**Background**
We build demonstration and light production cells in which a robot works beside people at a counter and draws on an upright whiteboard. We need a six-axis collaborative arm that holds a marker and can change to other tools. We are a small robot builder with our own machine shop.

**Goals**
- Carry 9 kg at 1,200 mm reach, measured from the shoulder's lifting axis to the tool face.
- Return to a point within ±0.1 mm at the tool face.
- Turn at least ±300° on every axis, ±140° at the elbow. Reach 150°/s at the shoulder and elbow bends and in the base, 300°/s in the last three axes.
- Press a Ø16 × 95 mm whiteboard marker with 2 to 7 N, though the board may stand 3 mm nearer or farther than expected.
- Hold the load when power fails or the stop is pressed, without relying on software.
- Show its state to people across the counter.

**Constraints**
- 500 arms a year. A premium product: accuracy and safety come before cost.
- At most 45 kg with everything that fits into the counter, so that two people can lift it.
- The counter has a round recess, Ø331 mm and 10 mm deep, with eight M8 threads on a Ø286 mm circle. The arm must also fit frames with four M8 on Ø220 mm.
- Tool face to ISO 9409-1-50-4-M6, with 24 V at 1 A, two inputs and two outputs on an eight-pin M8 socket.
- A separate control box gives 48 V fused at 30 A, 24 V fused at 5 A, earth, a stop line and a CAN bus through one 19-pin M23 plug. Usual work draws 450 W.
- IP54, indoors. No cable outside the arm.
- This volume does not pay for steel casting dies. One fitter builds and repairs each arm with hand tools.

**Design reasoning**

## What 9 kg at full reach asks of each axis

The worst case is the arm stretched out level. I set 560 mm from J2 to J3, 520 mm from there to the wrist's centre and 124 mm to the tool face: 1,204 mm.

- **J2:** the load gives 9 × 9.81 × 1.204 = 106 N m. The links add about 108 N m, an estimate until they are weighed. Total: about 214 N m.
- **J3:** 9 × 9.81 × 0.644 = 57 N m, about 87 N m with the links.
- **J5:** 9 × 9.81 × 0.124 = 11 N m. J4 sees about the same with the hand turned square to it.
- **J1** lifts nothing, but its bearing takes the overturning moment.

## Choices that fix the layout

| Question | Rejected | Chosen |
|---|---|---|
| Gearing | Planetary: 3 arcmin of backlash is 1.05 mm at 1,204 mm | Hollow strain wave reducers |
| Drive sizes | The large drive everywhere: 12.6 kg more reducer, motor and brake, so over 45 kg | Three sizes: J1 and J2, J3, J4 to J6 |
| Forearm | Straight: the wrist's centre lies 125 mm beside J4 | Stepped aside by 125 mm, so J4, J5 and J6 meet and joint angles solve in closed form |
| J4's overhang | The medium drive: 1.2 kg more at the elbow | Small drive with a second bearing |
| Links' joints | Axial screws outside the Ø144 neck: at least Ø161, wider than the Ø156 barrel | Twelve radial sunk screws under an elastic band |
| Upper arm | One casting: a 410 mm core for a straight shape that an extrusion gives without one | Extruded tube between two short castings |

## Torque and speed, axis by axis

The flexspline is held, so a rotor makes ratio + 1 turns. I count on 67% efficiency.

| Axes | Motor and ratio | Rated output | Need | Speed |
|---|---|---|---|---|
| J1, J2 | 3.7 N m, 3,100 rpm, 100:1 | 3.7 × 101 × 0.67 = 250 N m | 214 at J2 | 184°/s |
| J3 | 1.5 N m, 3,100 rpm, 100:1 | 100 N m | 87 | 184°/s |
| J4 to J6 | 0.45 N m, 4,900 rpm, 80:1 | 24 N m | 11 from the load | 363°/s |

In the wrist 100:1 would give only 291°/s. I limit the axes to 180 and 360°/s.

Each rotor has a spring-applied brake. Without counting friction they hold 4 × 101 = 404 N m at J2, 2 × 101 = 202 N m at J3 and 0.6 × 81 = 49 N m in the wrist.

## One joint, built six times

From the output inward come flange, reducer, motor, brake, two encoders and drive board. The motor has no frame of its own: its stator is bonded in an aluminium carrier that leads heat to the housing. A 19-bit absolute encoder reads the output itself; one step is 0.014 mm at full reach.

The reducer's crossed rollers carry the link. At J4 the forearm and load bend them with about 80 N m. A 65 × 80 × 7 mm bearing, 32 mm in front, turns that into a pair of radial forces of 2.5 kN at rest. J3's 200 N m peak can raise them to 200 / 0.032 = 6.3 kN, so the bearing's static rating must be checked against that before release.

Twisting a large neck, the peak 430 N m puts 430 / (0.067 × 12) = 535 N on each M5 screw; bending J2's neck on the upper arm, it puts twice that, 1,070 N, on the outermost. A key pin clocks the links.

The upper tube is Ø96 with a 3 mm wall. Even with its ribs left out, the peak 430 N m gives 430,000 / 19,800 = 22 MPa; 6063-T6 yields at about 170 MPa. The ribs take screws and dowels at both ends.

## Pressing a pen on an uncertain board

The marker sits in an acetal sleeve that slides 8 mm against a spring. Its rate is 70,000 × 0.9⁴ / (8 × 15.1³ × 5) = 0.33 N/mm. It is fitted 9 mm short, so it presses with 3.0 N at first and 5.7 N at full stroke. Started in mid-stroke, it forgives 4 mm either way. Two rubber rings hold the marker.

## Wires through the middle

A thin tube turns with each output and shields the wires from the fast rotor. The bus runs in seven sections from the base socket to the tool board, with a plug at every board. Up to J3 five wires share 30 A, 6 A each; beyond it four share 16.5 A, 4.1 A each.

All motors at rated torque and speed would give 2 × 1.20 + 0.49 + 3 × 0.23 = 3.6 kW, which is 75 A at 48 V before losses. Usual work is 450 / 48 = 9.4 A; the controller caps the sum at the supply's 30 A. The stop line cuts the feed of brakes and gate drivers in hardware.

## Materials and processes at 500 a year

| Pieces | Material | Process and what it asks |
|---|---|---|
| Base, housings, flares, forearm | Aluminium A356 | Sand cast, as steel dies do not pay; walls of about 4 to 5 mm, stock on bores and faces |
| Upper tube | Aluminium 6063-T6 | Extruded, so the ribs run its whole length |
| Output flanges | Aluminium 7075-T6 | Turned, hard anodised for the seal's lip |
| Carriers, end plates, encoder plates, cable tubes, tool flange | Aluminium 6061-T6 | Turned, then milled where needed |
| Rotor shafts | 42CrMo4 | Turned; journals and seal land ground |
| Caps, lids | PC-ABS | Injection moulded, parted at the rim, with draft |
| Light rings | PC | Injection moulded |
| Bands | TPU | Injection moulded, stretched on |
| Cap gaskets | Foam | Die cut |
| Cable brackets | Stainless 304 | Laser cut, one bend |
| Mounting plate | Steel S235 | Laser cut, drilled |
| Drive, light and tool boards | FR4 | Reflow soldered |
| Marker sleeve | Acetal | Turned, two flats milled |
| Holder nose | Aluminium 6061-T6 | Turned |
| Marker spring | Stainless 304 | Coiled from wire |
| Holder plates, tool adapter | Aluminium 6061-T6 | Milled; the adapter from a turned blank |

Reducers, motors, brakes, encoders, bearings, seals, connectors and screws are bought.

## Standing in the counter or on a frame

The Ø330 plate is separate, so the base's four M8 on Ø220 also fit a frame. At 430 N m over a corner of the foot, one bolt pulls with 430 / 0.22 = 2.0 kN.

## Build and repair

1. Bond the stators and magnets, then build each motor with its brake, motor encoder and both read heads.
2. Slide it into its housing from the front. Add reducer, output flange and cable tube, then the output encoder's ring and the board from the rear.
3. Solder the base socket on the bench, fit J1, tie the wires through the open foot, and only then close it with the plate.
4. Build upward, plugging in and tying the bus at each joint.
5. Fit the caps, then the marker holder, and set the zeros, where a notch on each housing meets a pointer on the band.

For repair a cap comes off with four screws; at J1 and J2 the lid and the light board come off first. The encoder rings have set screws, so a joint comes apart again. J4's second bearing is bedded in a retaining compound that can be undone. Whether one fitter manages it all with hand tools, pressed bearings included, a trial build must show.

## Check against the brief

| Target | Verdict |
|---|---|
| 9 kg at 1,200 mm | Torque met by calculation at 1,204 mm: J2 uses 214 of 250 N m, J3 87 of 100; castings, bearing life and the motors' heat in their closed housings to be tested |
| ±0.1 mm | To be tested |
| Travel | Met by the joints: ±360°, elbow ±160°. In a counter J2 cannot use it all, as the arm would meet the counter. With J5 folded back, J6 can turn the marker into the forearm; wire life to be tested |
| Speed | Met by calculation for each axis by itself: 180 and 360°/s |
| Marker force | Met by calculation: 3.0 to 5.7 N; friction to be tested |
| Holding without power | Met by calculation: the brakes hold 404 against 214 N m at J2, 202 against 87 at J3, and 49 against the load's 11 in the wrist; stopping and safety approval to be tested |
| Working beside people | Missed: the arm needs the monitoring described under the stops below |
| State light | Met: the upper arm hides part of J1's ring from its own side, which turns with J1, so J2's cap faces that side with a second ring |
| 45 kg | Met: 38 kg with plate and holder |
| Counter, frame, tool face, supplies, no cable outside | Met: Ø330 × 10 mm plate with eight holes on Ø286 mm, four M8 on Ø220 mm, four M6 on Ø50 mm at the tool, 19-pin M23 and eight-pin M8 sockets, all wires inside; a frame must itself close the open foot to keep water out |
| 450 W | To be tested |
| IP54 | To be tested; gaskets, lip seals, J4's sealed bearing, bands and a ring seal under the foot close the gaps |

Weak spots, of which I accept the last two; wires, margins and stops stay open:

- **Wires:** a full turn either way twists them hard. The CAN pair has no jacket, so it twists more freely, but like the others it needs a life test.
- **Margins:** a load centred 100 mm beyond the tool face brings J3 to about 96 of its 100 N m, and J5 to 20 of its 24 before the hand's own weight. The links must be weighed before such a load is allowed; if they take more than 34 N m at J3, it needs a stronger motor.
- **Stops:** only software limits travel and keeps the arm off its plate. An arm that runs on could crush a hand there, so before release it needs safety-rated monitoring of its motion and force, apart from the motion software, that stops it within what a person may bear. Until that is built and tested, nobody may stand or put a hand within reach of the arm or its tool while it moves. Still to be worked out are the speeds and forces it allows, the sensors and processors that check them, and how far each axis runs on before its brake holds. The model lacks this monitoring.
- **Power:** not all axes can give full power together.
- **Pen:** the rings grip only a Ø16 marker. The sleeve's 0.2 mm of play makes the line less exact than the tool face.

design.py (build123d, millimetres) builds the pieces and their assembly, and ends with product, the parts list, where each made piece names the folder of its shop programs. Its other words: bodies: what moves as one, the first standing still; joins: how the copies of a body hold; joints: a tree, each at 0 in the pose drawn; stops: copies that meet at the end of a range; couples: gears, screws, belts and cables; springs: their two ends; order: each copy with the way it comes from, and how far; show: about six seconds of the product at work; stands: false if it is held, hung or bolted down; mounted: what a wall, door or bench holds; yearly: how many are made in a year; spec: the ratings, loads, sizes and flows of such a product; drives: what moves each axis; tools: tool points with their payload; unit: two parts of one bought reducer or screw; harnesses: wires and cables with their ends, holds and runs, cut to length. Part 1 of 3:

FILE: design.py
"""Six-axis collaborative arm, 9 kg at 1200 mm, with a sprung marker holder."""
import math
from types import SimpleNamespace as Sizes

from build123d import *


# ---------------------------------------------------------------- axes
SHOULDER_HEIGHT, UPPER_ARM, FOREARM, HAND = 196, 560, 520, 124
POSE = {"J1": 67, "J2": 2.5, "J3": 120.8, "J4": 6, "J5": 64, "J6": -14}
TRAVEL = {"J1": 360, "J2": 360, "J3": 160, "J4": 360, "J5": 360, "J6": 360}
SPEED = {"J1": 180, "J2": 180, "J3": 180, "J4": 360, "J5": 360, "J6": 360}
PAYLOAD = 9

# ---------------------------------------------------------------- fits and screws
SLIP, BOND, DOWEL_PRESS, RING_PRESS = 0.06, 0.05, 0.02, 0.012  # on the diameter
PILOT_PLAY, HUB_PLAY = 0.03, 0.01  # pilots of drives and links, finish-turned to H6 and g6; the two that centre a wave generator, to 0.03 of run-out
LEAD_IN, TURNING_GAP, RELIEF_W, RELIEF_DEEP = 0.5, 0.5, 1, 0.25  # chamfer of bores and spigots; between two links; at ground shoulders
EDGE_BREAK, RIM_BREAK = 0.3, 0.5  # cut edges that a hand meets: between machined faces, and beside a cast or laser-cut one
PITCH = {2: 0.4, 2.5: 0.45, 3: 0.5, 4: 0.7, 5: 0.8, 6: 1, 8: 1.25}
CLEAR = {2: 2.4, 2.5: 2.9, 3: 3.4, 4: 4.5, 5: 5.5, 6: 6.6, 8: 9}
HEAD = {2: 3.8, 2.5: 4.5, 3: 5.5, 4: 7, 5: 8.5, 6: 10, 8: 13}
BOLTS, SUNK = 12, 0.3  # screws in each bolt circle; a countersunk head under its neck's surface
KEY_PIN, KEY_Z, KEY_SLOT = (3, 8), 3, 6.5  # a slot in each neck clocks the spigot by its pin, and the band by its nib
ZERO_MARK = (3, 0.7, 5)  # width, depth, length of a housing's notch; with the axis at zero it meets the pointer on the band
SEAL_WASHER, SHIM = (3.2, 6, 0.5), (5, 10, 0.5)  # bore, outside, thickness

# ---------------------------------------------------------------- drives, in three sizes
# z runs from the reducer's seat toward the cap
WEB, END_PLATE, END_SPIGOT, END_STEP, ENCODER_PLATE, BOARD_POST, BOARD_T = 4, 4, 2, 1.5, 3, 12, 1.6
COLLAR, SEAL_W, SEAL_STOP = 2.5, 4, 1  # an output flange's collar; the lip seal behind it, and the housing's shoulder that it is pressed against
LAND_PAST, LAND_LEAD_IN = 2.5, (0.5, 1)  # the lip's land runs on past the seal, and ends in a cone that opens the lip
SUPPORT = (65, 80, 7)  # the second bearing of J4, whose own seals close that joint
DISC_T, AIR_GAP, HUB_WALL, SPLINES, SPLINE, SPLINE_PLAY = 2, 0.2, 1.75, 12, (0.8, 3), 0.1  # brakes; a spline's depth and width
READER, READER_SCREWS, READ_GAP, RING_T, RING_HUB = (12, 18, 4), (8, 6), 0.5, 2, 4.5  # encoder heads and rings
FAST_SET_SCREWS, SLOW_SET_SCREWS, SET_SCREW_L = (90, -90), (135, -135), 4  # in the motor's ring and the output's
POST_ANGLES, POST_FLATS, STUD = (52, -52, 112, -112), 5.5, 6  # the first two stand on the port's side
RIM_ANGLES, DOWEL_ANGLE = (32, -32, 135, -135), 195
BRACKET_T, BRACKET_W, TAB_H, TAB_WAIST, TAB_NOTCH, TAB_HEAD = 1, 7, 13, 4, 4, 2
NOTCH_DEEP, NOTCH_R = 8, 6  # way of the leads out of the carrier and past the encoder plate
PAD_T, PAD_FREE, PAD_ROOM, CLAMP_X = 1, 1.25, 1, -33  # gap pad under a board's bridge; the screws beside it
CONTROL_LINES = ["+24V", "CANH", "CANL", "RUN"]
BUS = [*5 * ["+48V"], *CONTROL_LINES, *6 * ["GND"], *5 * ["PE"]]  # nets from pin 1 on
WRIST_BUS = [*5 * ["GND"], *3 * ["PE"], *4 * ["+48V"], *CONTROL_LINES]
FUSED_BUS, TOOL_BUS = [net.replace("+", "FUSED_") for net in WRIST_BUS], ["+24V", "GND", "CANH", "CANL"]
INLET_LINES = [*5 * ["+48V"], "PE", *5 * ["GND"], "PE", "GND", *CONTROL_LINES, "FREE", "PE"]  # earth has the three thick contacts
TOOL_LINES, LIGHT_LINES = ["TOOL_24V", "GND", "IN1", "IN2", "OUT1", "OUT2"], ["AUX_24V", "GND", "RED", "GREEN", "BLUE"]
BRAKE_LINES, WINDING_LINES = ["SAFE_24V", "BRAKE"], ["WINDING", "GND"]
ENCODER_LINES = {ref: ["+5V", "GND", f"{side}_CLK", f"{side}_DATA", f"{side}_SELECT"] for ref, side in (("J5", "M"), ("J6", "O"))}
MOTOR_SOCKET_PEG = (-13.7, 8.2, 1.8)  # place and size of the hole that keys the large board's Mega-Fit socket
# Sockets of a drive board: J1 bus through the cable tube, J2 bus through the port, J3 motor, J4 brake, J5 and J6 encoders, J7 winding's thermistor, J8 light


def drive(snout=0, longer_spigot=0, **given):
    """A size of drive, with the levels of its stack."""
    j = Sizes(snout=snout, **given)
    j.output = "Elbow" if snout else j.name
    j.journal, j.bearing_od, j.bearing_w = j.bearing
    j.tube = j.steady[0]
    j.tube_bore = j.bush[1]
    j.tail = j.journal - 0.5
    j.neck_l = j.band - TURNING_GAP
    j.face = -j.length
    j.seal_od = j.od if snout else j.od + 2 * SEAL_STOP
    j.seal_z = j.face + SEAL_W
    j.land_z = j.seal_z + LAND_PAST
    j.shoulder = j.face - COLLAR - snout
    j.support_z = j.shoulder + COLLAR + TURNING_GAP
    j.spigot_l = j.neck_l + longer_spigot
    j.nose = j.shoulder - j.spigot_l
    j.floor = j.face - j.bearing_w - 6
    j.hub_z = j.face + 4
    j.stack_z = WEB + 1 + j.overhang
    j.rim_z = j.stack_z + j.stack + j.overhang + END_SPIGOT + 1
    j.deck_z = j.rim_z + END_PLATE
    j.step_z = j.deck_z - END_STEP
    j.bearing_z = j.deck_z - j.bearing_w
    j.brake_hub = j.brake[1] + TURNING_GAP
    j.ring_z = j.deck_z + j.brake_hub + RING_HUB + RING_T
    j.plate_z = j.ring_z + READ_GAP + READER[2]
    j.plate_top = j.plate_z + ENCODER_PLATE
    j.slow_ring_z = j.plate_top + READER[2] + READ_GAP
    j.tube_z = j.slow_ring_z + RING_T + RING_HUB
    j.board_z = j.plate_top + BOARD_POST
    j.top_z = j.board_z + BOARD_T
    j.carrier = j.motor + 12
    j.skirt = j.post_pcd - 6
    j.reader_x = j.encoder / 2 - 4.5
    j.boss_x = j.encoder / 2 + 1.5
    j.channel = j.pad_w + PAD_ROOM
    j.clamped = j.boss_w > j.channel  # the board is screwed on two lands of the boss, and the pad lies in the channel between them
    j.boss_z = j.board_z if j.clamped else j.board_z - PAD_T
    j.finger_y = j.notch / 2 + 4
    return j


BIG_SHAFT = dict(bearing=(30, 42, 7), steady=(20, 27, 4), shaft_bore=25, bush=(15, 17, 12, 23), bush_grams=1.15, seal=(45, 52), hub=32, hub_t=6, hub_pcd=38.5,
                 hub_screw=(3, 12), hub_screws=6, flats=28, encoder=49, post_pcd=86, notch=28, pad_w=40, boss_w=54, board_hole=19, tab_x=5, port_bus=BUS, kit="Large")
LARGE = drive(name="Large", size=32, ratio=100, od=142, land=134, ring=27, length=42, spline=110, roller=6, cup=81, cam_w=12, pcd=132, out_pcd=100,
              screw=5, ring_screw=45, out_screw=20, neck_screw=16, neck=144, socket=134, band=15, flange=7, ledge=12, ledge_bore=118,
              motor=104, stack=20, overhang=6, air_d=75, rotor_bore=54, slots=18, brake=(78, 20), brake_screw=(3, 25),
              motor_nm=3.7, rpm=3100, amps=22, brake_nm=4, rated=250, peak=430, grams=(2900, 940, 480), **BIG_SHAFT,
              board=95, board_flats=84, phases="UVWUVW", motor_wire="AWG14", tube_bus=BUS,
              sockets={"J1": (0.5, 29), "J2": (0.5, -29), "J3": (-18.5, 0), "J4": (-26, 31.5), "J5": (34, 7), "J6": (34, -7), "J7": (-26, -31.5), "J8": (-4, -42)})
MEDIUM = drive(name="Medium", size=25, ratio=100, od=110, land=102, ring=22, length=34, spline=85, roller=4.5, cup=63, cam_w=9, pcd=102, out_pcd=77,
               screw=4, ring_screw=35, out_screw=16, neck_screw=10, neck=109, socket=100, band=13, flange=6, ledge=10, ledge_bore=94,
               motor=80, stack=18, overhang=5.5, air_d=58, rotor_bore=43, slots=18, brake=(70, 15), brake_screw=(3, 20),
               motor_nm=1.5, rpm=3100, amps=10, brake_nm=2, rated=100, peak=200, grams=(1300, 500, 280), **BIG_SHAFT,
               board=94, board_flats=78, phases="UUVVWW", motor_wire="AWG18", tube_bus=FUSED_BUS,
               sockets={"J1": (5, 27), "J2": (0.5, -28), "J3": (-17, 0), "J4": (-26, 31), "J5": (33, 7), "J6": (33, -7), "J7": (-26, -31)})
SMALL = drive(name="Small", size=17, ratio=80, od=80, land=67, ring=19, length=26.5, spline=60, roller=3.5, cup=43, cam_w=6.5, pcd=74, out_pcd=54,
              screw=3, ring_screw=30, out_screw=12, neck_screw=10, neck=79, socket=71, band=10, flange=5, ledge=8, ledge_bore=68,
              motor=55, stack=12, overhang=4, air_d=38, rotor_bore=28, slots=12, brake=(52, 12), brake_screw=(2.5, 16),
              motor_nm=0.45, rpm=4900, amps=5.5, brake_nm=0.6, rated=24, peak=56, grams=(570, 170, 120),
              bearing=(20, 27, 4), steady=(15, 21, 4), shaft_bore=16.5, bush=(10, 12, 7, 18), bush_grams=0.56, seal=(30, 37), hub=21.5, hub_t=4, hub_pcd=25.8,
              hub_screw=(2, 8), hub_screws=4, flats=18.7, encoder=36, post_pcd=61, notch=22, pad_w=28, boss_w=28, board_hole=14, tab_x=4, kit="Small",
              board=69, board_flats=62, phases="UUVVWW", motor_wire="AWG20", tube_bus=WRIST_BUS, port_bus=WRIST_BUS,
              sockets={"J1": (3.7, 25), "J2": (3.7, -25), "J3": (-13.5, 0), "J4": (-21, 18), "J5": (26, 6.3), "J6": (26, -6.3), "J7": (-21, -18)})
# J4 bears the whole forearm: its drive stands back, behind a second bearing, and its spigot reaches deep into the forearm
SUPPORTED = drive(**{**vars(SMALL), "snout": 20, "longer_spigot": 12})

# ---------------------------------------------------------------- housings and caps
# The origin is where the port's axis (x) crosses the barrel's (z). front: to the output end; reach: to the port's shoulder;
# seam, slant: the cap's seat; cap, crown, lean, tip: the cap's height, top diameter, shift and tilt; posts: under and over the cable bracket, and on the far side
SHOULDER = Sizes(drive=LARGE, mate=LARGE, wall=4, barrel=156, nose=153, front=82, taper=45, port=148, reach=86, seam=53, slant=18,
                 cap=53, crown=135, lean=9, tip=18, edge=0, posts=(15, 20, 40))
UPPER = Sizes(drive=MEDIUM, mate=MEDIUM, wall=4, barrel=118, nose=117, front=69, taper=40, port=111, reach=64, seam=34, slant=24,
              cap=60, crown=76, lean=12, tip=24, edge=8, posts=(8, 8, 15))
ELBOW = Sizes(drive=SUPPORTED, mate=MEDIUM, wall=4, barrel=100, nose=85, front=73, taper=60, port=116, reach=59, seam=40, slant=20,
              cap=52, crown=62, lean=11, tip=11, edge=5, posts=(10, 8, 15))
WRIST = Sizes(drive=SMALL, mate=SMALL, wall=4, barrel=95, nose=86, front=65, taper=45, port=82, reach=50, seam=36, slant=16,
              cap=53, crown=67, lean=11, tip=20, edge=7, posts=(20, 8, 25))
SWEEP = WRIST.front + SMALL.band + WRIST.reach  # the forearm steps aside by this, so that J4, J5 and J6 meet
CONE_ROOT, CONE_BLEND = (44, 12), 8  # the elbow's port is wider than its barrel
CAP_WALL, CAP_STEP, BOSS_D, WELL_D, DRAFT = 2.5, ((4, 0.15), (9, 7)), 9.6, 6.4, 0.6  # step: height, loss of diameter
WELL_NOTCH, WELL_NOTCH_R, WELL_SILL, WELL_RELIEF = 5, 2, 1, 7.8  # where a well runs out of a cap's flank at a flat angle
MOUTH_WALL, LIP_L, LIP_T, LIP_PLAY = 3.2, 3, 1.5, 0.15  # a cap's lip in its housing's bored mouth
GASKET_T, GASKET_GAP, GASKET_W, LIGHT_GASKET_T, LIGHT_GAP = 3, 2, 3.1, 2, 1.35  # foam, free and squeezed
LIT_CAP = SHOULDER  # J1 and J2 each carry a light on their cap
LIGHT_H, LIGHT_TOP, LIGHT_WALL = 10, 128, 2.5
LID_H, LID_FLAT, LID_RISE, LID_PCD = 8, 102, 2, 96
LIGHT_BOARD_D, DECK_WINDOW, LIGHT_SOCKET = 116, 50, (2, -15)
BAND_SEAM, BAND_PLAY, BAND_STRETCH, COLLAR_STRETCH = 0.8, 0.2, 0.02, 0.012  # the stretch is a share of the neck
NIB_Z, NIB_L, NIB_H = 4.7, 1.3, 1.2  # a band's nib lies in the key slot, behind the pin
# A band: the drive whose neck it goes on, its outer diameter as moulded, its stretch
LARGE_JOINT_BAND, LARGE_COLLAR = (LARGE, SHOULDER.nose - 1.5, BAND_STRETCH), (LARGE, SHOULDER.port, COLLAR_STRETCH)
MEDIUM_JOINT_BAND, MEDIUM_COLLAR = (MEDIUM, UPPER.nose - 1, BAND_STRETCH), (MEDIUM, UPPER.port + 1, COLLAR_STRETCH)
SMALL_BAND = (SMALL, WRIST.port + 0.5, BAND_STRETCH)

# ---------------------------------------------------------------- plate and base
PLATE_D, PLATE_T, PLATE_PCD, PLATE_PINS = 330, 10, 286, 252
FOOT, FOOT_T, FOOT_PAD, FOOT_PAD_R, FOOT_PCD, FOOT_EDGE = 177, 16, 28, 9, 220, 3
BASE_D, BASE_TOP_D, BASE_WALL, SKIRT_D, SKIRT_H = 162, 155, 5, 196, 25
BASE_H = SHOULDER_HEIGHT - SHOULDER.front - TURNING_GAP
FOOT_NOTCHES, FOOT_NOTCH, FOOT_NOTCH_L = (-43, 12), 3, 5
BASE_DOWEL_PCD, BASE_DOWELS, DOWEL_SLOT = 184, (-30, 150), 2  # a hole and a slot under the foot
BASE_SEAL, CORD, GROOVE_W, BASE_GROOVE = 157, 2, 2.7, 1.5  # a ring seal under the foot
INLET_Y, INLET_Z, INLET_W, INLET_SCREWS = 85, 50, 36, 22.6  # pad for an M23 flange socket
INLET_FLANGE, INLET_THREAD = 28, 23  # the socket's square flange, and its M23 x 1 thread for the plug's nut
LUG_W, LUG_TIP, LUG_T, EARTH_AT, TIE_AT, EARTH_RING_T = 26, 50, 12, (-58, 6), (-58, -6), 0.8  # earth and tie lug

# ---------------------------------------------------------------- upper arm and forearm
TUBE_D, TUBE_L, TUBE_WALL = 96, 285, 3
TUBE_PCD, TUBE_RIB, TUBE_RIBS, FLARE_WALL, FLARE_FLOOR, FLARE_BORE, PILOT = 79, 10, 10, 5, 8, 66, 3
TUBE_DOWEL, TUBE_DOWEL_IN = (5, 16), 10  # two ribs take dowels, the others screws
FLARE_SLOT, FLARE_PLAY = 1, 0.2  # a hole and a slot locate each flare on the dowels, and its pilot only leads it there
TUBE_PILOT = TUBE_PCD - TUBE_RIB + 1
LOWER_FLARE = Sizes(mate=LARGE, d=SHOULDER.port, bore=110, length=67, arc=130)
UPPER_FLARE = Sizes(mate=MEDIUM, d=UPPER.port, bore=88, arc=110,
                    length=UPPER_ARM - TUBE_L - SHOULDER.reach - LARGE.neck_l - LOWER_FLARE.length - UPPER.reach - MEDIUM.neck_l)
FOREARM_L, FOREARM_WALL, FOREARM_EXIT = FOREARM - ELBOW.front - TURNING_GAP - WRIST.reach - SMALL.neck_l, 4, 57
FOREARM_ROWS = [(SMALL.neck_l, 0, 84), (35, 2, 79), (70, 9, 74), (130, 30, 70), (200, 59, 67), (270, 89, 68), (325, 111, 72),
                (362, 121, 78), (FOREARM_L, SWEEP, WRIST.port)]  # along, aside, diameter

# ---------------------------------------------------------------- tool flange and marker holder
FLANGE_L, FLANGE_D, FLANGE_FLARE = HAND - WRIST.front - TURNING_GAP, 71, 12
ISO_RIM, ISO_RIM_L, ISO_RECESS, ISO_RECESS_L, ISO_PCD, ISO_PIN = 63, 4, 31.5, 6, 50, 6  # ISO 9409-1-50-4-M6
FLANGE_ROOM, FLANGE_FLOOR, TOOL_BOARD_D, TOOL_POST_Y, TOOL_POST = 53, 15, 50, 20, 6
POCKET_Z, POCKET_X, POCKET_L, POCKET_W, POCKET_TURN = 22, 31, 32, 14, 15
TOOL_SOCKETS = {"J1": (-17, 0), "J2": (2, 0)}  # bus, tool lines
ADAPTER_T, EAR_W, EAR_T, EAR_Z = 9, 18, 6, 21
HOLDER_W, HOLDER_Z, HOLDER_T, REAR_CHEEK, FRONT_CHEEK, CHEEK_EDGE, CHEEK_SCREWS = 37, 66, 33, 8, 5, 3, (10, 42)
HOLDER_X = (HOLDER_T + REAR_CHEEK + FRONT_CHEEK) / 2
EAR_X = HOLDER_X + SHIM[2]
PISTON_D, PISTON_L, SLEEVE_D, SLEEVE_L, STROKE, AIR_FLAT = 25, 12, 22, 46, 8, 0.6
SLIDE_PLAY = 0.2  # acetal in aluminium: half of it is left at 60 C
NOSE_L, NOSE_D, NOSE_TIP, NOSE_PILOT = 18, 31, 25, 2
SPRING_D, SPRING_WIRE, SPRING_FREE, SPRING_L = 16, 0.9, 28, HOLDER_T - NOSE_PILOT - PISTON_L
MARKER_D, MARKER_L, MARKER_SEAT, MARKER_PLAY, VENT = 16, 95, 6, 0.2, 3
GRIP_Z, GRIP_CORD, GRIP_D, GRIP_W = (10, 42), 1.5, 18.7, 2  # two rubber rings in the sleeve hold and centre the marker

UP = (Align.CENTER, Align.CENTER, Align.MIN)
DOWN = (Align.CENTER, Align.CENTER, Align.MAX)
OVER = Rot(180, 0, 0)
BACK = Rot(0, 0, 180)
PORT = Plane((0, 0, 0), x_dir=(0, 0, 1), z_dir=(1, 0, 0)).location  # z along a housing's port
HALF = Plane((0, 0, 0), x_dir=(-1, 0, 0), z_dir=(0, 1, 0))  # radius and z of turned outlines


# ================================================================ features
def corners(outline):
    """An outline of (r, z), (r, z, chamfer) or (r, z, 0, radius of the arc that ends here), as plain (r, z, arc)."""
    out = []
    for k, (r, z, *more) in enumerate(outline):
        if more and more[0]:
            for other in (outline[k - 1], outline[(k + 1) % len(outline)]):
                share = more[0] / math.dist((r, z), other[:2])
                out.append((r + (other[0] - r) * share, z + (other[1] - z) * share, 0))
        else:
            out.append((r, z, more[1] if len(more) > 1 else 0))
    return out


def half_section(outline):
    points = corners(outline)
    with BuildSketch(HALF) as sketch:
        with BuildLine():
            for a, b in zip(points, points[1:] + points[:1]):
                RadiusArc(a[:2], b[:2], b[2]) if b[2] else Line(a[:2], b[:2])
        make_face()
    return sketch.sketch


def turned(outline):
    with BuildPart() as piece:
        revolve(half_section(outline), Axis.Z)
    return piece.part


def ring_outline(bore, d, z0, z1, edge=0):
    return [(bore / 2, z0, edge), (d / 2, z0, edge), (d / 2, z1, edge), (bore / 2, z1, edge)]


def on_circle(pcd, z, angles, down=False):
    """Places on a bolt circle; z of each points out of the face."""
    return [Rot(0, 0, a) * Pos(pcd / 2, 0, z) * (OVER if down else Pos()) for a in angles]


def evenly(count, first=0):
    return [first + 360 * k / count for k in range(count)]


def radially(d, z):
    return [Rot(0, 0, a) * Pos(d / 2, 0, z) * PORT for a in evenly(BOLTS, 180 / BOLTS)]


def holes(at, d, depth, through=False, pitch=0, ream=False, counterbore=None, sink=0, pointed=False):
    return Sizes(at=at, d=d, depth=depth, through=through, pitch=pitch, ream=ream, counterbore=counterbore, sink=sink, pointed=pointed)


def tapped(at, d, depth, through=False):
    return holes(at, d, depth, through, pitch=PITCH[d])


def drill(patterns):
    """Cuts patterns of holes into the piece that is being built."""
    for h in patterns:
        r, end = h.d / 2, h.depth + (0.6 if h.through else 0)
        outline = [(0, 0.5), (r, 0.5)]
        if h.counterbore:
            outline = [(0, 0.5), (h.counterbore[0] / 2, 0.5), (h.counterbore[0] / 2, -h.counterbore[1]), (r, -h.counterbore[1])]
        if h.sink:
            outline = [(0, 0.1), (h.sink / 2 + 0.1, 0.1), (r, r - h.sink / 2)]
        outline.append((r, -end))
        if h.pitch and not h.through:
            outline += [(r - h.pitch / 2, -end), (r - h.pitch / 2, -end - 2 * h.pitch)]
        if h.ream and not h.through:
            outline += [(r - 0.1, -end), (r - 0.1, -end - 0.5)]
        cutter = turned([*outline, (0, outline[-1][1] - 0.3 * h.d * h.pointed)])
        add([place * cutter for place in h.at], mode=Mode.SUBTRACT)


def neck_holes(j, end):
    """Countersunk holes round a neck that runs from z = 0 of the place end toward +z."""
    return holes([end * p for p in radially(j.neck, j.neck_l / 2)], CLEAR[j.screw], (j.neck - j.socket) / 2, True, sink=2.24 * j.screw + 2 * SUNK)


def spigot_holes(j, shoulder, bore=0):
    """Threads round a spigot that runs from z = 0 of the place shoulder toward -z."""
    deep = (j.socket - bore) / 2 if bore else j.neck_screw + SUNK - (j.neck - j.socket) / 2 + 2 * PITCH[j.screw]
    return tapped([shoulder * p for p in radially(j.socket, -j.neck_l / 2)], j.screw, deep, bool(bore))


def key_hole(j, shoulder, bore=0):
    """The key pin's hole, on the -x side of such a spigot."""
    deep = (j.socket - bore) / 2 if bore else KEY_PIN[1] / 2
    return holes([shoulder * BACK * Pos(j.socket / 2, 0, -KEY_Z) * PORT], KEY_PIN[0] - DOWEL_PRESS, deep, bool(bore), ream=True, pointed=True)


def key_slot(j, end):
    """The key pin's slot, on the -x side of a neck."""
    with BuildPart() as slot:
        with Locations(end * Pos(-(j.neck + j.socket) / 4, 0)):
            Box(j.neck - j.socket, KEY_PIN[0] + PILOT_PLAY, 2 * KEY_SLOT)
    return slot.part


# ================================================================ housings
def seam_plane(h, up=0):
    return Plane(Pos(0, 0, h.seam) * Rot(0, -h.slant, 0)).offset(up)


def nose_arc(h):
    drop = (h.barrel - h.nose) / 2
    return (h.taper ** 2 + drop ** 2) / (2 * drop)


def port_blend(h, wall):
    """The port flows into the barrel by the largest fillet that runs out at its rim: a loft of rings along the rolling ball's arcs."""
    r, barrel, reach, spokes = h.port / 2 - wall, h.barrel / 2 - wall, h.reach - wall, 48
    rings = [[] for _ in range(6)]
    for k in range(spokes):
        turn = math.tau * k / spokes + 0.3 * math.sin(2 * math.tau * k / spokes)
        s, c = math.sin(turn), math.cos(turn)
        b, d = barrel - r * s * s, barrel ** 2 - (r * s) ** 2 - reach ** 2
        ball = -d / (b + math.sqrt(b * b - c * c * d))
        centre, rim = Vector(reach, (r + ball) * s, (r + ball) * c), Vector(reach, r * s, r * c)
        foot = Vector(centre.X, centre.Y, 0) * (barrel / (barrel + ball)) + Vector(0, 0, centre.Z)
        for i, ring in enumerate(rings):
            t = i / (len(rings) - 1)
            point = centre + (rim + (foot - rim) * t - centre).normalized() * ball
            narrowing = max(h.taper - h.front - point.Z, 0) ** 2 / (2 * nose_arc(h))
            ring.append(point - Vector(point.X, point.Y, 0).normalized() * (narrowing * t * (2 - t) + 0.25 * t * t))
    rings.append([Vector(0, 0.8 * p.Y, 0.9 * p.Z) for p in rings[-1]])

    def quarter(ring, first, count=spokes // 4):
        ways = [(ring[(k + 1) % spokes] - ring[k - 1]) / 2 for k in (first, first + count)]
        return Edge.make_spline([ring[(first + k) % spokes] for k in range(count + 1)], ways, parameters=list(range(count + 1)), scale=False)

    wires = [Wire([quarter(ring, first) for first in range(0, spokes, spokes // 4)]) for ring in rings]
    return Solid(Shell([Face(wires[0]), *Shell.make_loft(wires[:-1]).faces(), *Shell.make_loft(wires[-2:], True).faces(), Face(wires[-1])])).fix()


def housing_body(h, wall=0, past=0):
    """Barrel and port as one solid; with wall, the room in it. It runs on by past beyond the front and the cap's seat."""
    nose, barrel = h.nose / 2 - wall, h.barrel / 2 - wall
    with BuildPart() as body:
        revolve(half_section([(0, -h.front - 40), (nose, -h.front - 40), (nose, -h.front), (barrel, h.taper - h.front, 0, -nose_arc(h)),
                              (barrel, h.barrel + 20), (0, h.barrel + 20)]), Axis.Z)
        if h.port < h.barrel:
            add(port_blend(h, wall))
        else:
            add(PORT * turned([(0, CONE_ROOT[1]), (CONE_ROOT[0] - wall, CONE_ROOT[1]), (h.port / 2 - 1.3 * wall, h.reach - wall), (0, h.reach - wall)]))
            fillet([e for e in body.edges(Select.NEW) if e.geom_type == GeomType.BSPLINE], 3 if wall else CONE_BLEND)
        split(bisect_by=seam_plane(h, past), keep=Keep.BOTTOM)
        split(bisect_by=Plane.XY.offset(-h.front - past), keep=Keep.TOP)
    return body.part


def seat_z(h):
    return -h.front - TURNING_GAP - h.drive.shoulder


def housing_room(h, past=1, stock=0):
    """The cored room, round the ledge that the drive is screwed to; with stock, before it is bored."""
    j, ledge = h.drive, seat_z(h) + h.drive.flange
    rib, bore, port, end = j.od / 2 + 1, j.ledge_bore / 2 - stock, h.mate.socket / 2 - 2, h.reach + h.mate.neck_l + past
    root = [(0, 0), (port, 0)] if h.port < h.barrel else [(0, CONE_ROOT[1] + 2), (CONE_ROOT[0] - 7, CONE_ROOT[1] + 2), (port, h.reach - 9)]
    with BuildPart() as room:
        add(PORT * turned([*root, (port, end), (0, end)]))
        add(turned([(bore, ledge - stock), (rib - 2, ledge - stock), (rib - 0.5, ledge), (rib, ledge + 0.5), (rib, ledge + j.ledge + 1), (bore, ledge + j.ledge + 1)]),
            mode=Mode.SUBTRACT)
        if j.snout:  # a wall carries the ledge across the port
            add(turned([(0, -h.front), (rib + 3, -h.front), (rib + 3, ledge - 3), (rib - 1, ledge + 1), (0, ledge + 1)]), mode=Mode.SUBTRACT)
        add(turned([(0, -h.front - past), (j.od / 2 - 2, -h.front - past), (j.od / 2 - 2, ledge - stock), (bore, ledge - stock), (bore, 0), (0, 0)]))
        add(housing_body(h, h.wall, past).split(Plane.XY.offset(ledge + j.ledge + 1)))
    return room.part


def housing_bore(h):
    """From the front: the output seal's seat and shoulder, the pilot of reducer and carrier, the ledge."""
    j, ledge, stop, r = h.drive, seat_z(h) + h.drive.flange, seat_z(h) + h.drive.seal_z, (h.drive.od + PILOT_PLAY) / 2
    seat, shoulder = (r, []) if j.snout else (j.seal_od / 2, [(j.seal_od / 2, stop), (r, stop, 0.3)])
    return [(seat + LEAD_IN, -h.front), (seat, -h.front + 2 * LEAD_IN), *shoulder, (r, ledge), (j.ledge_bore / 2, ledge), (j.ledge_bore / 2, ledge + j.ledge + 2)]


def mouth_outline(h):
    """The bore for the cap's lip, from the highest point of the seat to under its lowest."""
    r, rise = h.barrel / 2 - MOUTH_WALL, math.tan(math.radians(h.slant)) * h.barrel / 2
    return [(r, h.seam + rise + 1), (r, h.seam - rise - LIP_L), (r - 2, h.seam - rise - LIP_L - 2)]


def neck_outline(j, root):
    """A neck from its root to its end: the outside, then the bore."""
    end = root + j.neck_l
    return [(j.neck / 2, root), (j.neck / 2, end, 0.3), (j.socket / 2, end, LEAD_IN), (j.socket / 2, root)]


def neck_end(h):
    return PORT * Pos(0, 0, h.reach + h.mate.neck_l) * OVER


def housing_holes(h):
    j, ledge = h.drive, seat_z(h) + h.drive.flange
    return [tapped(on_circle(j.pcd, ledge, evenly(BOLTS), True), j.screw, j.ledge + 1, True),
            holes(on_circle(j.pcd, ledge, [DOWEL_ANGLE], True), 3 - DOWEL_PRESS, j.ledge + 1, True, ream=True),
            neck_holes(h.mate, neck_end(h))]


def housing(h):
    with BuildPart() as piece:
        add(housing_body(h))
        add(housing_room(h), mode=Mode.SUBTRACT)
        add(PORT * turned([(0, h.reach - 1), (h.mate.socket / 2, h.reach - 1), (h.mate.socket / 2, h.reach + 1), (0, h.reach + 1)]), mode=Mode.SUBTRACT)
        add(PORT * turned(neck_outline(h.mate, h.reach)))
        for bore in (housing_bore(h), mouth_outline(h)):
            revolve(half_section([(0, bore[0][1]), *bore, (0, bore[-1][1])]), Axis.Z, mode=Mode.SUBTRACT)
        with BuildSketch(Plane.YZ.offset(ZERO_MARK[1] - h.nose / 2)):
            with Locations((0, -h.front)):
                SlotOverall(2 * ZERO_MARK[2], ZERO_MARK[0], 90)
        extrude(amount=-h.wall, mode=Mode.SUBTRACT)
        add(key_slot(h.mate, neck_end(h)), mode=Mode.SUBTRACT)
        drill(housing_holes(h))
    return piece.part


def make_shoulder_housing():
    return housing(SHOULDER)


def make_upper_housing():
    return housing(UPPER)


def make_elbow_housing():
    return housing(ELBOW)


def make_wrist_housing():
    return housing(WRIST)


# ================================================================ caps, light ring and bands
def crown_plane(h, up=0):
    slant = math.radians(h.slant)
    return Plane(Pos(-h.lean, 0, h.seam + h.cap / math.cos(slant) - h.lean * math.tan(slant)) * Rot(0, -h.tip, 0)).offset(up)


def barrel_section(h, up, inset):
    """A slanted section of the barrel, up from the cap's seat and in from its outside."""
    stretch, r = 1 / math.cos(math.radians(h.slant)), h.barrel / 2 - inset
    with BuildSketch(Plane(Pos(0, 0, up * stretch) * seam_plane(h).location)) as section:
        Ellipse(r * stretch, r)
    return section.sketch


def cap_body(h, wall=0):
    """A cap's outside; with wall, the room in it."""
    (rim, slim), (step, less), lip = *CAP_STEP, MOUTH_WALL + LIP_PLAY + LIP_T
    skirt = [(-LIP_L - 0.5, lip - 0.1), (step - 1.6, lip + 0.05)] if wall else [(GASKET_GAP, 0), (rim, slim / 2)]
    with BuildSketch(crown_plane(h, -wall)) as crown:
        Circle(h.crown / 2 - 0.8 * wall)
    with BuildPart() as body:
        loft([*(barrel_section(h, *row) for row in (*skirt, (step, less / 2 + wall))), crown.sketch], ruled=True)
        if h.edge or wall:
            fillet(body.faces().filter_by(GeomType.PLANE).sort_by(Axis.Z)[-1].edges(), max(h.edge - wall, wall / 2))
    return body.part


def post_tops(h):
    """Where a cap's four bosses stand on the drive's posts."""
    j, near, far = h.drive, seat_z(h) + h.posts[0] + BRACKET_T + h.posts[1], seat_z(h) + h.posts[2]
    return on_circle(j.post_pcd, j.top_z + near, POST_ANGLES[:2]) + on_circle(j.post_pcd, j.top_z + far, POST_ANGLES[2:])


def drafted(d, z0, z1, way=1):
    """A boss or well that widens (way = 1) or narrows toward +z."""
    return turned([(0, z0), (d / 2, z0), (d / 2 + way * (z1 - z0) * math.tan(math.radians(DRAFT)), z1), (0, z1)])


def cap_screw_holes(h):
    return [holes([p * Pos(0, 0, CAP_WALL) for p in post_tops(h)], CLEAR[3], CAP_WALL, True)]


def well_notch():
    """It opens a well toward +x, so that the wall ends in a sill and not in a feather edge, and lets the post's recess run out below."""
    with BuildPart() as notch:
        with BuildSketch(Plane.YZ) as mouth:
            with Locations((0, CAP_WALL + WELL_SILL)):
                Trapezoid(WELL_NOTCH, 2 * WELL_D, 90 + DRAFT, align=(Align.CENTER, Align.MIN))
            fillet(mouth.vertices().group_by(Axis.Y)[0], WELL_NOTCH_R)
        extrude(amount=WELL_D)
        add(drafted(WELL_RELIEF, -WELL_RELIEF, -1.9, -1))
    return notch.part


def cap_shell(h, more_bosses=()):
    with BuildPart() as room:
        add(cap_body(h, CAP_WALL))
        add([*(p * drafted(BOSS_D, -1.5, 60) for p in post_tops(h)), *more_bosses], mode=Mode.SUBTRACT)
        with Locations(*post_tops(h)):  # each boss centres on its post
            Cone(3.8, 3.3, 2, align=DOWN)
    with BuildPart() as shell:
        add(cap_body(h))
        loft([barrel_section(h, up, MOUTH_WALL + LIP_PLAY + more) for up, more in ((-LIP_L, 0.4), (1 - LIP_L, 0.02), (GASKET_GAP + 1, -0.04))], ruled=True)
        add(room.part, mode=Mode.SUBTRACT)
        add([p * drafted(WELL_D, CAP_WALL, 60) for p in post_tops(h)], mode=Mode.SUBTRACT)
        if h is UPPER:
            add([Pos(p.position) * Rot(0, 0, turn) * well_notch() for p, turn in zip(post_tops(h)[2:], (90, -90))], mode=Mode.SUBTRACT)
    return shell.part


def cap(h):
    with BuildPart() as piece:
        add(cap_shell(h))
        drill(cap_screw_holes(h))
    return piece.part


def make_upper_cap():
    return cap(UPPER)


def make_elbow_cap():
    return cap(ELBOW)


def make_wrist_cap():
    return cap(WRIST)


DECK = crown_plane(LIT_CAP).location
LID_SCREWS = [Pos((DECK * p).position) for p in on_circle(LID_PCD, 0, evenly(3))]  # upright, where they pass the deck
LID_SEAT = 6


def lit_cap_shell():
    return cap_shell(LIT_CAP, [p * drafted(6.4, -11, 5) for p in LID_SCREWS])


def lit_cap_openings():
    return [DECK * turned([(0, -CAP_WALL), (DECK_WINDOW / 2, -CAP_WALL), (DECK_WINDOW / 2 + 1.5, 0.5), (0, 0.5)]),
            *(p * drafted(2.2, -11, 2) for p in LID_SCREWS)]


def make_lit_cap():
    with BuildPart() as piece:
        add(lit_cap_shell())
        add(lit_cap_openings(), mode=Mode.SUBTRACT)
        drill(cap_screw_holes(LIT_CAP))
    return piece.part


def light_ring_outline():
    """The ring ends in a cone that centres it in the lid."""
    foot, top, high = LIT_CAP.crown / 2, LIGHT_TOP / 2, LIGHT_H - LIGHT_GAP
    return [(foot - LIGHT_WALL, 0), (foot, 0), (foot - 0.03, 1.3), (top, high), (top - 4.3, high), (top - 5.6, high + 1), (top - 6.8, high + 1),
            (top - 6.6, high - 2), (top - LIGHT_WALL + 0.5, high - 2)]


def make_light_ring():
    with BuildPart() as piece:
        revolve(half_section(light_ring_outline()), Axis.Z)
    return piece.part


def lid_body(wall=0):
    rim, flat, top = LIGHT_TOP / 2 - 0.5 - 1.1 * wall, LID_FLAT / 2 - 0.2 * wall, LIGHT_H + LID_H - wall
    return DECK * turned([(0, LIGHT_H - wall / 5), (rim, LIGHT_H - wall / 5), (rim - 0.05, LIGHT_H + 1.2 - wall / 2), (flat, top, 0, -24), (1, top + LID_RISE, 0, -700), (0, top + LID_RISE)])


def lid_shell():
    with BuildPart() as bosses:  # they press the light board on the deck
        add([p * drafted(BOSS_D, -5, 30) for p in LID_SCREWS])
        split(bisect_by=crown_plane(LIT_CAP, BOARD_T), keep=Keep.TOP)
    with BuildPart() as shell:
        add(lid_body())
        add(lid_body(CAP_WALL) - bosses.part, mode=Mode.SUBTRACT)
        add(bosses.part.split(crown_plane(LIT_CAP, LIGHT_H + 1), Keep.BOTTOM))
        add([p * drafted(WELL_D, LID_SEAT, 40) for p in LID_SCREWS], mode=Mode.SUBTRACT)
    return shell.part


def lid_holes():
    return [holes([p * Pos(0, 0, LID_SEAT) for p in LID_SCREWS], CLEAR[3], LID_SEAT, True)]


def make_lid():
    with BuildPart() as piece:
        add(lid_shell())
        drill(lid_holes())
    return piece.part


def gasket_axes(d, slant):
    """Half axes of a gasket's outer and inner edge."""
    return [(r / math.cos(math.radians(slant)), r) for r in (d / 2 - 0.1, d / 2 - 0.1 - GASKET_W)]


def gasket(d, slant, thick=GASKET_T):
    outer, inner = gasket_axes(d, slant)
    with BuildPart() as piece:
        with BuildSketch():
            Ellipse(*outer)
            Ellipse(*inner, mode=Mode.SUBTRACT)
        extrude(amount=thick)
    return piece.part


def make_shoulder_gasket():
    return gasket(SHOULDER.barrel, SHOULDER.slant)


def make_upper_gasket():
    return gasket(UPPER.barrel, UPPER.slant)


def make_elbow_gasket():
    return gasket(ELBOW.barrel, ELBOW.slant)


def make_wrist_gasket():
    return gasket(WRIST.barrel, WRIST.slant)


def make_light_gasket():
    return gasket(LIT_CAP.crown, 0, LIGHT_GASKET_T)


def band_outline(j, d, stretch):
    wide, bore = j.neck_l - BAND_PLAY, j.neck * (1 - stretch) / 2
    return [(bore + 0.15, 0), (d / 2, 0), (d / 2 - 0.2, wide, 0.4), (bore, wide)]


def nib_sketch(j, d, stretch):
    with BuildSketch(Plane.XY.offset(NIB_Z)) as sketch:
        with Locations((0, -j.neck * (1 - stretch) / 2)):
            Rectangle(KEY_PIN[0] - 0.1, 2 * NIB_H)
    return sketch.sketch


def band(j, d, stretch):
    """An elastic band as moulded, with two fine seams across it. Stretched round a neck, it hides and seals the screws."""
    with BuildPart() as piece:
        revolve(half_section(band_outline(j, d, stretch)), Axis.Z)
        for side in (1, -1):
            with BuildSketch():
                with Locations((side * d / 2, 0)):
                    RegularPolygon(BAND_SEAM / 2, 4)
            extrude(amount=j.band, dir=(-0.25 * side, 0, j.band), mode=Mode.SUBTRACT)
        extrude(nib_sketch(j, d, stretch), NIB_L, taper=-DRAFT)
        with BuildSketch():  # a raised pointer over the nib
            with Locations((0, -d / 2)):
                Rectangle(ZERO_MARK[0], 2 * ZERO_MARK[1])
        extrude(amount=ZERO_MARK[2], taper=2)
    return piece.part


def make_large_joint_band():
    return band(*LARGE_JOINT_BAND)


def make_large_collar():
    return band(*LARGE_COLLAR)


def make_medium_joint_band():
    return band(*MEDIUM_JOINT_BAND)


def make_medium_collar():
    return band(*MEDIUM_COLLAR)


def make_small_band():
    return band(*SMALL_BAND)


# ================================================================ plate, base, upper arm, forearm, tool flange
def plate_holes():
    return [holes(on_circle(PLATE_PCD, PLATE_T, evenly(8)), CLEAR[8], PLATE_T, True, counterbore=(14, 5)),
            holes(on_circle(PLATE_PINS, PLATE_T, evenly(2)), 8, PLATE_T, True),
            tapped(on_circle(FOOT_PCD, PLATE_T, evenly(4, 45)), 8, PLATE_T, True),
            holes(on_circle(BASE_DOWEL_PCD, PLATE_T, BASE_DOWELS), 6 - DOWEL_PRESS, PLATE_T, True, ream=True)]


def make_mounting_plate():
    with BuildPart() as piece:
        Cylinder(PLATE_D / 2, PLATE_T, align=UP)
        chamfer(piece.edges().filter_by(GeomType.CIRCLE), RIM_BREAK)
        drill(plate_holes())
    return piece.part


BASE_NECK = Pos(0, 0, BASE_H) * OVER
INLET = Pos(0, INLET_Y, INLET_Z) * Rot(-90, 0, 0)
INLET_BOLTS = [INLET * p for p in GridLocations(INLET_SCREWS, INLET_SCREWS, 2, 2).local_locations]


def base_body():
    """The base's outside as cast, up to the root of its neck."""
    root, run, rise = BASE_H - LARGE.neck_l, (SKIRT_D - BASE_D) / 2, SKIRT_H - FOOT_T
    with BuildSketch() as foot:
        Rectangle(FOOT, FOOT)
        chamfer(foot.vertices(), FOOT_PAD / 2)
        with PolarLocations(FOOT_PCD / 2, 4, 45, rotate=False):
            RectangleRounded(FOOT_PAD, FOOT_PAD, FOOT_PAD_R)
        fillet(foot.vertices().filter_by(lambda v: math.isclose(max(abs(v.X), abs(v.Y)), FOOT / 2)), 2 * FOOT_EDGE)
    with BuildPart() as body:
        extrude(foot.sketch, SKIRT_H, taper=1.5)
        revolve(half_section([(0, 0), (FOOT, 0), (FOOT, FOOT_T), (SKIRT_D / 2, FOOT_T), (BASE_D / 2, SKIRT_H, 0, (run ** 2 + rise ** 2) / (2 * rise)),
                              (0, SKIRT_H)]), Axis.Z, mode=Mode.INTERSECT)
        walls = body.faces().filter_by(lambda f: abs(f.normal_at().Z) < 0.05)
        fillet(walls.edges().filter_by(lambda e: e.center().Z > FOOT_T - 1), FOOT_EDGE)
        revolve(half_section([(0, SKIRT_H), (BASE_D / 2, SKIRT_H), (BASE_TOP_D / 2, root), (0, root)]), Axis.Z)
        with BuildSketch(Plane.XY.offset(INLET_Z + INLET_W / 2)):
            with Locations((0, INLET_Y - 7.5)):
                RectangleRounded(INLET_W, 18, 3)
        extrude(amount=FOOT_T / 2 - INLET_Z - INLET_W / 2, taper=-1.2)
    return body.part


def base_room(past=1, stock=0):
    root, bore = BASE_H - LARGE.neck_l, LARGE.socket / 2 - stock
    with BuildPart() as room:
        revolve(half_section([(0, -past), (BASE_D / 2 - BASE_WALL, -past), (BASE_D / 2 - BASE_WALL, SKIRT_H), (BASE_TOP_D / 2 - BASE_WALL, root - 11),
                              (bore, root - 5 + stock), (bore, BASE_H + past), (0, BASE_H + past)]), Axis.Z)
        with BuildSketch(Plane.XY.offset(4)):
            with Locations((-LUG_TIP - 20, 0)):
                RectangleRounded(40, LUG_W, 6)
        extrude(amount=LUG_T, mode=Mode.SUBTRACT)
    return room.part


def base_holes():
    return [holes(on_circle(FOOT_PCD, FOOT_T, evenly(4, 45)), CLEAR[8], FOOT_T, True, counterbore=(14, 8)),
            holes(on_circle(BASE_DOWEL_PCD, 0, BASE_DOWELS[:1], True), 6, 9, ream=True),
            holes([INLET], 20, 13, True), tapped(INLET_BOLTS, 3, 7),
            tapped([Pos(*EARTH_AT, 4 + LUG_T)], 4, LUG_T, True), tapped([Pos(*TIE_AT, 4 + LUG_T)], 3, LUG_T, True),
            neck_holes(LARGE, BASE_NECK)]


def make_base():
    with BuildPart() as piece:
        add(base_body())
        chamfer(piece.edges().group_by(Axis.Z)[-1], RIM_BREAK)
        add(base_room(), mode=Mode.SUBTRACT)
        revolve(half_section(neck_outline(LARGE, BASE_H - LARGE.neck_l)), Axis.Z)
        with BuildSketch():  # two notches in the foot's front edge
            with Locations(*[(x, -FOOT / 2) for x in FOOT_NOTCHES]):
                SlotCenterToCenter(2 * FOOT_NOTCH_L, FOOT_NOTCH, rotation=90)
        extrude(amount=FOOT_NOTCH, mode=Mode.SUBTRACT)
        with BuildSketch():
            with Locations(*on_circle(BASE_DOWEL_PCD, 0, BASE_DOWELS[1:])):
                SlotCenterToCenter(DOWEL_SLOT, 6 + SLIP)
        extrude(amount=9, mode=Mode.SUBTRACT)
        revolve(half_section(ring_outline(BASE_SEAL + CORD - GROOVE_W, BASE_SEAL + CORD + GROOVE_W, 0, BASE_GROOVE)), Axis.Z, mode=Mode.SUBTRACT)
        with Locations(INLET):
            Box(INLET_W + 8, INLET_W + 2, 4, align=UP, mode=Mode.SUBTRACT)
        add(key_slot(LARGE, BASE_NECK), mode=Mode.SUBTRACT)
        drill(base_holes())
    return piece.part


def flare_outside(f):
    spigot, tip = (f.mate.socket - PILOT_PLAY) / 2, TUBE_D / 2 + 0.5
    return [(spigot, -f.mate.neck_l, 1), (spigot, 0), (f.d / 2, 0, EDGE_BREAK), (f.d / 2, 1.5), (tip, f.length - EDGE_BREAK, 0, f.arc), (tip - EDGE_BREAK, f.length)]


def flare_inside(f, stock=0):
    """The cored room from the small end down: a floor for the tube's screws, a wall, and a rim for the neck's screws."""
    floor, heads, rim = f.length - FLARE_FLOOR - stock, TUBE_PCD / 2 + HEAD[5] / 2 + 0.75, f.bore / 2
    if rim < heads:
        return [(FLARE_BORE / 2, floor), (rim - stock, floor), (rim - stock, -f.mate.neck_l)]
    return [(FLARE_BORE / 2, floor), (heads - stock, floor), (heads, floor + stock - 7), (f.d / 2 - FLARE_WALL - 8, 12, 0, -f.arc), (rim, 2), (rim, -f.mate.neck_l)]


def flare_outline(f):
    pilot = (TUBE_PILOT - FLARE_PLAY) / 2
    return [*flare_outside(f), (pilot, f.length), (pilot, f.length + PILOT, LEAD_IN), (FLARE_BORE / 2, f.length + PILOT), *flare_inside(f)]


def tube_screws(z, down=False):
    return on_circle(TUBE_PCD, z, [a for a in evenly(TUBE_RIBS) if a % 180], down)


def tube_dowels(z, down=False):
    return on_circle(TUBE_PCD, z, evenly(2), down)


def flare_holes(f):
    return [holes(tube_screws(f.length), CLEAR[5], FLARE_FLOOR, True), holes(tube_dowels(f.length)[:1], TUBE_DOWEL[0], FLARE_FLOOR, True, ream=True),
            spigot_holes(f.mate, Pos(), f.bore), key_hole(f.mate, Pos(), f.bore)]


def flare(f):
    with BuildPart() as piece:
        revolve(half_section(flare_outline(f)), Axis.Z)
        with BuildSketch(tube_dowels(f.length)[1]):
            SlotCenterToCenter(FLARE_SLOT, TUBE_DOWEL[0] + PILOT_PLAY)
        extrude(amount=-FLARE_FLOOR, mode=Mode.SUBTRACT)
        drill(flare_holes(f))
    return piece.part


def make_lower_flare():
    return flare(LOWER_FLARE)


def make_upper_flare():
    return flare(UPPER_FLARE)


def tube_void():
    """The extrusion has a rib inside for each screw and dowel."""
    with BuildSketch() as void:
        Circle(TUBE_D / 2 - TUBE_WALL)
        with PolarLocations(TUBE_PCD / 2 + 5, TUBE_RIBS):
            SlotCenterToCenter(10, TUBE_RIB, mode=Mode.SUBTRACT)
        fillet(void.vertices().filter_by(lambda v: math.hypot(v.X, v.Y) > TUBE_D / 2 - TUBE_WALL - 0.1), 1.5)
    return void.sketch


def tube_holes():
    return [h for z in (TUBE_L, 0) for h in (tapped(tube_screws(z, not z), 5, 14), holes(tube_dowels(z, not z), TUBE_DOWEL[0] - DOWEL_PRESS, TUBE_DOWEL_IN, ream=True, pointed=True))]

def make_arm_tube():
    with BuildPart() as piece:
        Cylinder(TUBE_D / 2, TUBE_L, align=UP)
        extrude(tube_void(), TUBE_L, mode=Mode.SUBTRACT)
        with Locations((0, 0, 0), (0, 0, TUBE_L)):  # the ribs are bored for the flares' pilots
            Cylinder(TUBE_PILOT / 2, 2 * (PILOT + 1), mode=Mode.SUBTRACT)
        drill(tube_holes())
    return piece.part


def forearm_body():
    with BuildPart() as body:
        for z, x, d in FOREARM_ROWS:
            with BuildSketch(Plane((x, 0, z), x_dir=(1, 0, 0))):
                Circle(d / 2)
        loft()
    return body.part


def forearm_room(past=1):
    mouth, first, last = SMALL.socket - 4, SUPPORTED.spigot_l + 2, FOREARM_L - 2
    rows = [(first, 0, mouth), *((z, x, d - 2 * FOREARM_WALL) for z, x, d in FOREARM_ROWS[2:-2]),
            (*FOREARM_ROWS[-2][:2], FOREARM_ROWS[-2][2] - 3 * FOREARM_WALL), (last, SWEEP, FOREARM_EXIT)]
    with BuildPart() as room:
        for z, x, d in rows:
            with BuildSketch(Plane((x, 0, z), x_dir=(1, 0, 0))):
                Circle(d / 2)
        loft()
        ends = room.faces().filter_by(GeomType.PLANE).sort_by(Axis.Z)
        extrude(ends[0], first + past)
        extrude(ends[-1], 2 + SMALL.neck_l + past)
    return room.part


FOREARM_END = Pos(SWEEP, 0, FOREARM_L) * OVER


def forearm_holes():
    return [neck_holes(SMALL, Pos()), spigot_holes(SMALL, FOREARM_END, FOREARM_EXIT), key_hole(SMALL, FOREARM_END, FOREARM_EXIT)]


def make_forearm():
    j, spigot = SMALL, (SMALL.socket - PILOT_PLAY) / 2
    with BuildPart() as piece:
        add(forearm_body())
        add(Pos(SWEEP, 0, FOREARM_L) * turned([(0, 0), (spigot, 0), (spigot, j.neck_l, LEAD_IN), (0, j.neck_l)]))
        add(forearm_room(), mode=Mode.SUBTRACT)
        Cylinder(j.socket / 2, SUPPORTED.spigot_l + 1, align=UP, mode=Mode.SUBTRACT)
        add(OVER * turned(neck_outline(j, -j.neck_l)))
        add(key_slot(j, BACK), mode=Mode.SUBTRACT)
        drill(forearm_holes())
    return piece.part


def tool_flange_outline():
    j, rim = SMALL, FLANGE_L - ISO_RIM_L
    return [(0, FLANGE_L - FLANGE_FLOOR), (FLANGE_ROOM / 2, FLANGE_L - FLANGE_FLOOR), (FLANGE_ROOM / 2, j.neck_l + 0.5, 1), (j.socket / 2, j.neck_l + 0.5),
            (j.socket / 2, 0, LEAD_IN), (j.neck / 2, 0, 0.3), (j.neck / 2, j.neck_l), (WRIST.port / 2, j.neck_l), (WRIST.port / 2, j.neck_l + 1.5),
            (FLANGE_D / 2, j.neck_l + FLANGE_FLARE, 0, 14), (FLANGE_D / 2, rim - 3), (FLANGE_D / 2 - 3, rim, 0, -3), (ISO_RIM / 2, rim),
            (ISO_RIM / 2, FLANGE_L, LEAD_IN), (ISO_RECESS / 2, FLANGE_L, LEAD_IN), (ISO_RECESS / 2, FLANGE_L - ISO_RECESS_L), (0, FLANGE_L - ISO_RECESS_L)]


POCKET = Rot(0, 0, POCKET_TURN) * Pos(POCKET_X, 0, POCKET_Z) * PORT


def tool_flange_holes():
    return [tapped(on_circle(ISO_PCD, FLANGE_L, evenly(4, 45)), 6, 10), holes(on_circle(ISO_PCD, FLANGE_L, [90]), ISO_PIN, 6, ream=True),
            tapped(on_circle(2 * TOOL_POST_Y, FLANGE_L - FLANGE_FLOOR, (90 + POCKET_TURN, 270 + POCKET_TURN), True), 3, 7),
            holes([POCKET], 8, POCKET_X - FLANGE_ROOM / 2, True, pitch=0.5), neck_holes(SMALL, Pos())]


def make_tool_flange():
    with BuildPart() as piece:
        revolve(half_section(tool_flange_outline()), Axis.Z)
        with BuildSketch(Plane(POCKET)):
            SlotOverall(POCKET_L, POCKET_W, rotation=90)
        extrude(amount=12, mode=Mode.SUBTRACT)
        add(key_slot(SMALL, Pos()), mode=Mode.SUBTRACT)
        drill(tool_flange_holes())
    return piece.part


# ================================================================ made pieces of the drives
def output_flange_outline(j):
    spigot, collar, recess, seat = (j.socket - PILOT_PLAY) / 2, j.seal_od / 2 - 0.3, j.out_pcd / 2 - 1.5 * j.screw, j.face - j.bearing_w - 1
    pilot, back, front, journal = (j.spline + HUB_PLAY) / 2, j.shoulder + COLLAR - TURNING_GAP, j.shoulder - j.neck_l, (SUPPORT[0] + RING_PRESS) / 2
    sleeve, land = [], [(j.land / 2, back), (j.land / 2, j.land_z - LAND_LEAD_IN[1]), (j.land / 2 - LAND_LEAD_IN[0], j.land_z)]
    if j.snout:
        sleeve = [(spigot - 4, front), (spigot - 4, j.nose, LEAD_IN)]
        land = [(journal + 2, back), (journal + 2, j.support_z), (journal, j.support_z), (journal, j.support_z + SUPPORT[2] + 1),
                (journal - 0.25, j.support_z + SUPPORT[2] + 2), (journal - 0.25, j.land_z, 0.3)]
    return [(j.tube / 2 + 0.5, j.floor, 0.3), (recess, j.floor), (recess, front, 1), *sleeve, (spigot, j.nose, 1), (spigot, j.shoulder), (collar, j.shoulder, 0.3),
            (collar, back, 0.3), *land, (pilot, j.land_z, LEAD_IN), (pilot, j.face), (j.bearing_od / 2, j.face, 0.3), (j.bearing_od / 2, seat), (j.tube / 2 + 0.5, seat)]


def output_screw_z(j):
    return j.face - j.out_screw + 1.6 * j.screw


def output_flange_holes(j):
    front = j.shoulder - j.neck_l
    return [holes(on_circle(j.out_pcd, front, evenly(BOLTS), True), CLEAR[j.screw], j.face - front, True, counterbore=(2 * j.screw, output_screw_z(j) - front)),
            spigot_holes(j, Pos(0, 0, j.shoulder)), key_hole(j, Pos(0, 0, j.shoulder), j.out_pcd + 2 * j.screw if j.snout else 0)]


def output_flange(j):
    with BuildPart() as piece:
        revolve(half_section(output_flange_outline(j)), Axis.Z)
        drill(output_flange_holes(j))
    return piece.part


def cable_tube_outline(j):
    seat, waist = (j.tube + 1 - BOND) / 2, j.tube / 2
    return [(j.tube_bore / 2, j.floor - 2, LEAD_IN), (waist + 2, j.floor - 2, LEAD_IN), (waist + 2, j.floor), (seat, j.floor), (seat, j.floor + 4.5),
            (waist, j.floor + 5.3), (waist, j.tube_z, 0.3), (j.tube_bore / 2, j.tube_z, 0.7)]


def cable_tube(j):
    with BuildPart() as piece:
        revolve(half_section(cable_tube_outline(j)), Axis.Z)
    return piece.part


def rotor_shaft_outline(j, stock=0):
    """With stock, before the two journals, the wave generator's pilot and the seal's land are ground."""
    journal, hub, seal = (j.journal + RING_PRESS) / 2 + stock, (j.hub - HUB_PLAY) / 2 + stock, j.seal[0] / 2 + stock
    seat, step, tail = (j.rotor_bore - BOND) / 2, j.journal / 2 + 1, (j.tail - PILOT_PLAY) / 2
    start, rotor_end = j.face - j.bearing_w, j.stack_z + j.stack + 0.5
    stop = [(seal, j.stack_z)] if seal > seat else [(seal, j.stack_z - 2), (seat + 1.5, j.stack_z - 2), (seat + 1.5, j.stack_z)]
    return [(j.shaft_bore / 2, start, 0.3), (journal, start, 0.4 + stock), (journal, j.face), (hub, j.face), (hub, j.hub_z + j.hub_t), (seal, j.hub_z + j.hub_t, LEAD_IN),
            *stop, (seat, j.stack_z), (seat, rotor_end, LEAD_IN), (step, rotor_end), (step, j.bearing_z), (journal, j.bearing_z),
            (journal, j.deck_z - LEAD_IN), (tail, j.deck_z), (tail, j.ring_z, 0.3), (j.shaft_bore / 2, j.ring_z, 0.3)]


def journal_reliefs(j):
    return [(j.face - RELIEF_W, j.face), (j.bearing_z, j.bearing_z + RELIEF_W)]


def rotor_shaft_holes(j):
    d, length = j.hub_screw
    return [tapped(on_circle(j.hub_pcd, j.hub_z + j.hub_t, evenly(j.hub_screws), True), d, length - j.hub_t + 1)]


def rotor_shaft(j):
    with BuildPart() as piece:
        revolve(half_section(rotor_shaft_outline(j)), Axis.Z)
        for walls in journal_reliefs(j):
            revolve(half_section(ring_outline(j.journal - 2 * RELIEF_DEEP, j.journal + 1, *walls)), Axis.Z, mode=Mode.SUBTRACT)
        with Locations((0, j.flats / 2 + 2, j.deck_z), (0, -j.flats / 2 - 2, j.deck_z)):  # two flats drive the brake's hub
            Box(j.tail, 4, j.plate_z - j.deck_z, align=UP, mode=Mode.SUBTRACT)
        drill(rotor_shaft_holes(j))
    return piece.part


def carrier_outline(j):
    bore = (j.motor + BOND) / 2
    return [(j.seal[1] / 2, 0, LEAD_IN), (j.od / 2, 0, 0.3), (j.od / 2, j.flange, 0.8), (j.carrier / 2, j.flange), (j.carrier / 2, j.rim_z, LEAD_IN),
            (bore, j.rim_z, LEAD_IN), (bore, j.stack_z), (bore - 1.5, j.stack_z), (bore - 1.5, WEB), (j.seal[1] / 2, WEB)]


def rim_screws(j, z):
    """The end plate is held by the encoder plate's screws, or by its own where the carrier is wider than their circle."""
    return on_circle(j.motor + 6, z, RIM_ANGLES)


def skirt_screws(j, z, down=False):
    return on_circle(j.post_pcd, z, RIM_ANGLES, down)


def carrier_holes(j):
    return [tapped(rim_screws(j, j.rim_z), 3, 11), holes(on_circle(j.pcd, 0, evenly(BOLTS), True), CLEAR[j.screw], j.flange, True),
            holes(on_circle(j.pcd, 0, [DOWEL_ANGLE], True), 3.2, j.flange, True)]


def carrier(j):
    with BuildPart() as piece:
        revolve(half_section(carrier_outline(j)), Axis.Z)
        with Locations((-j.carrier / 2, 0, j.rim_z)):
            Box(20, j.notch, NOTCH_DEEP, align=DOWN, mode=Mode.SUBTRACT)
        drill(carrier_holes(j))
    return piece.part
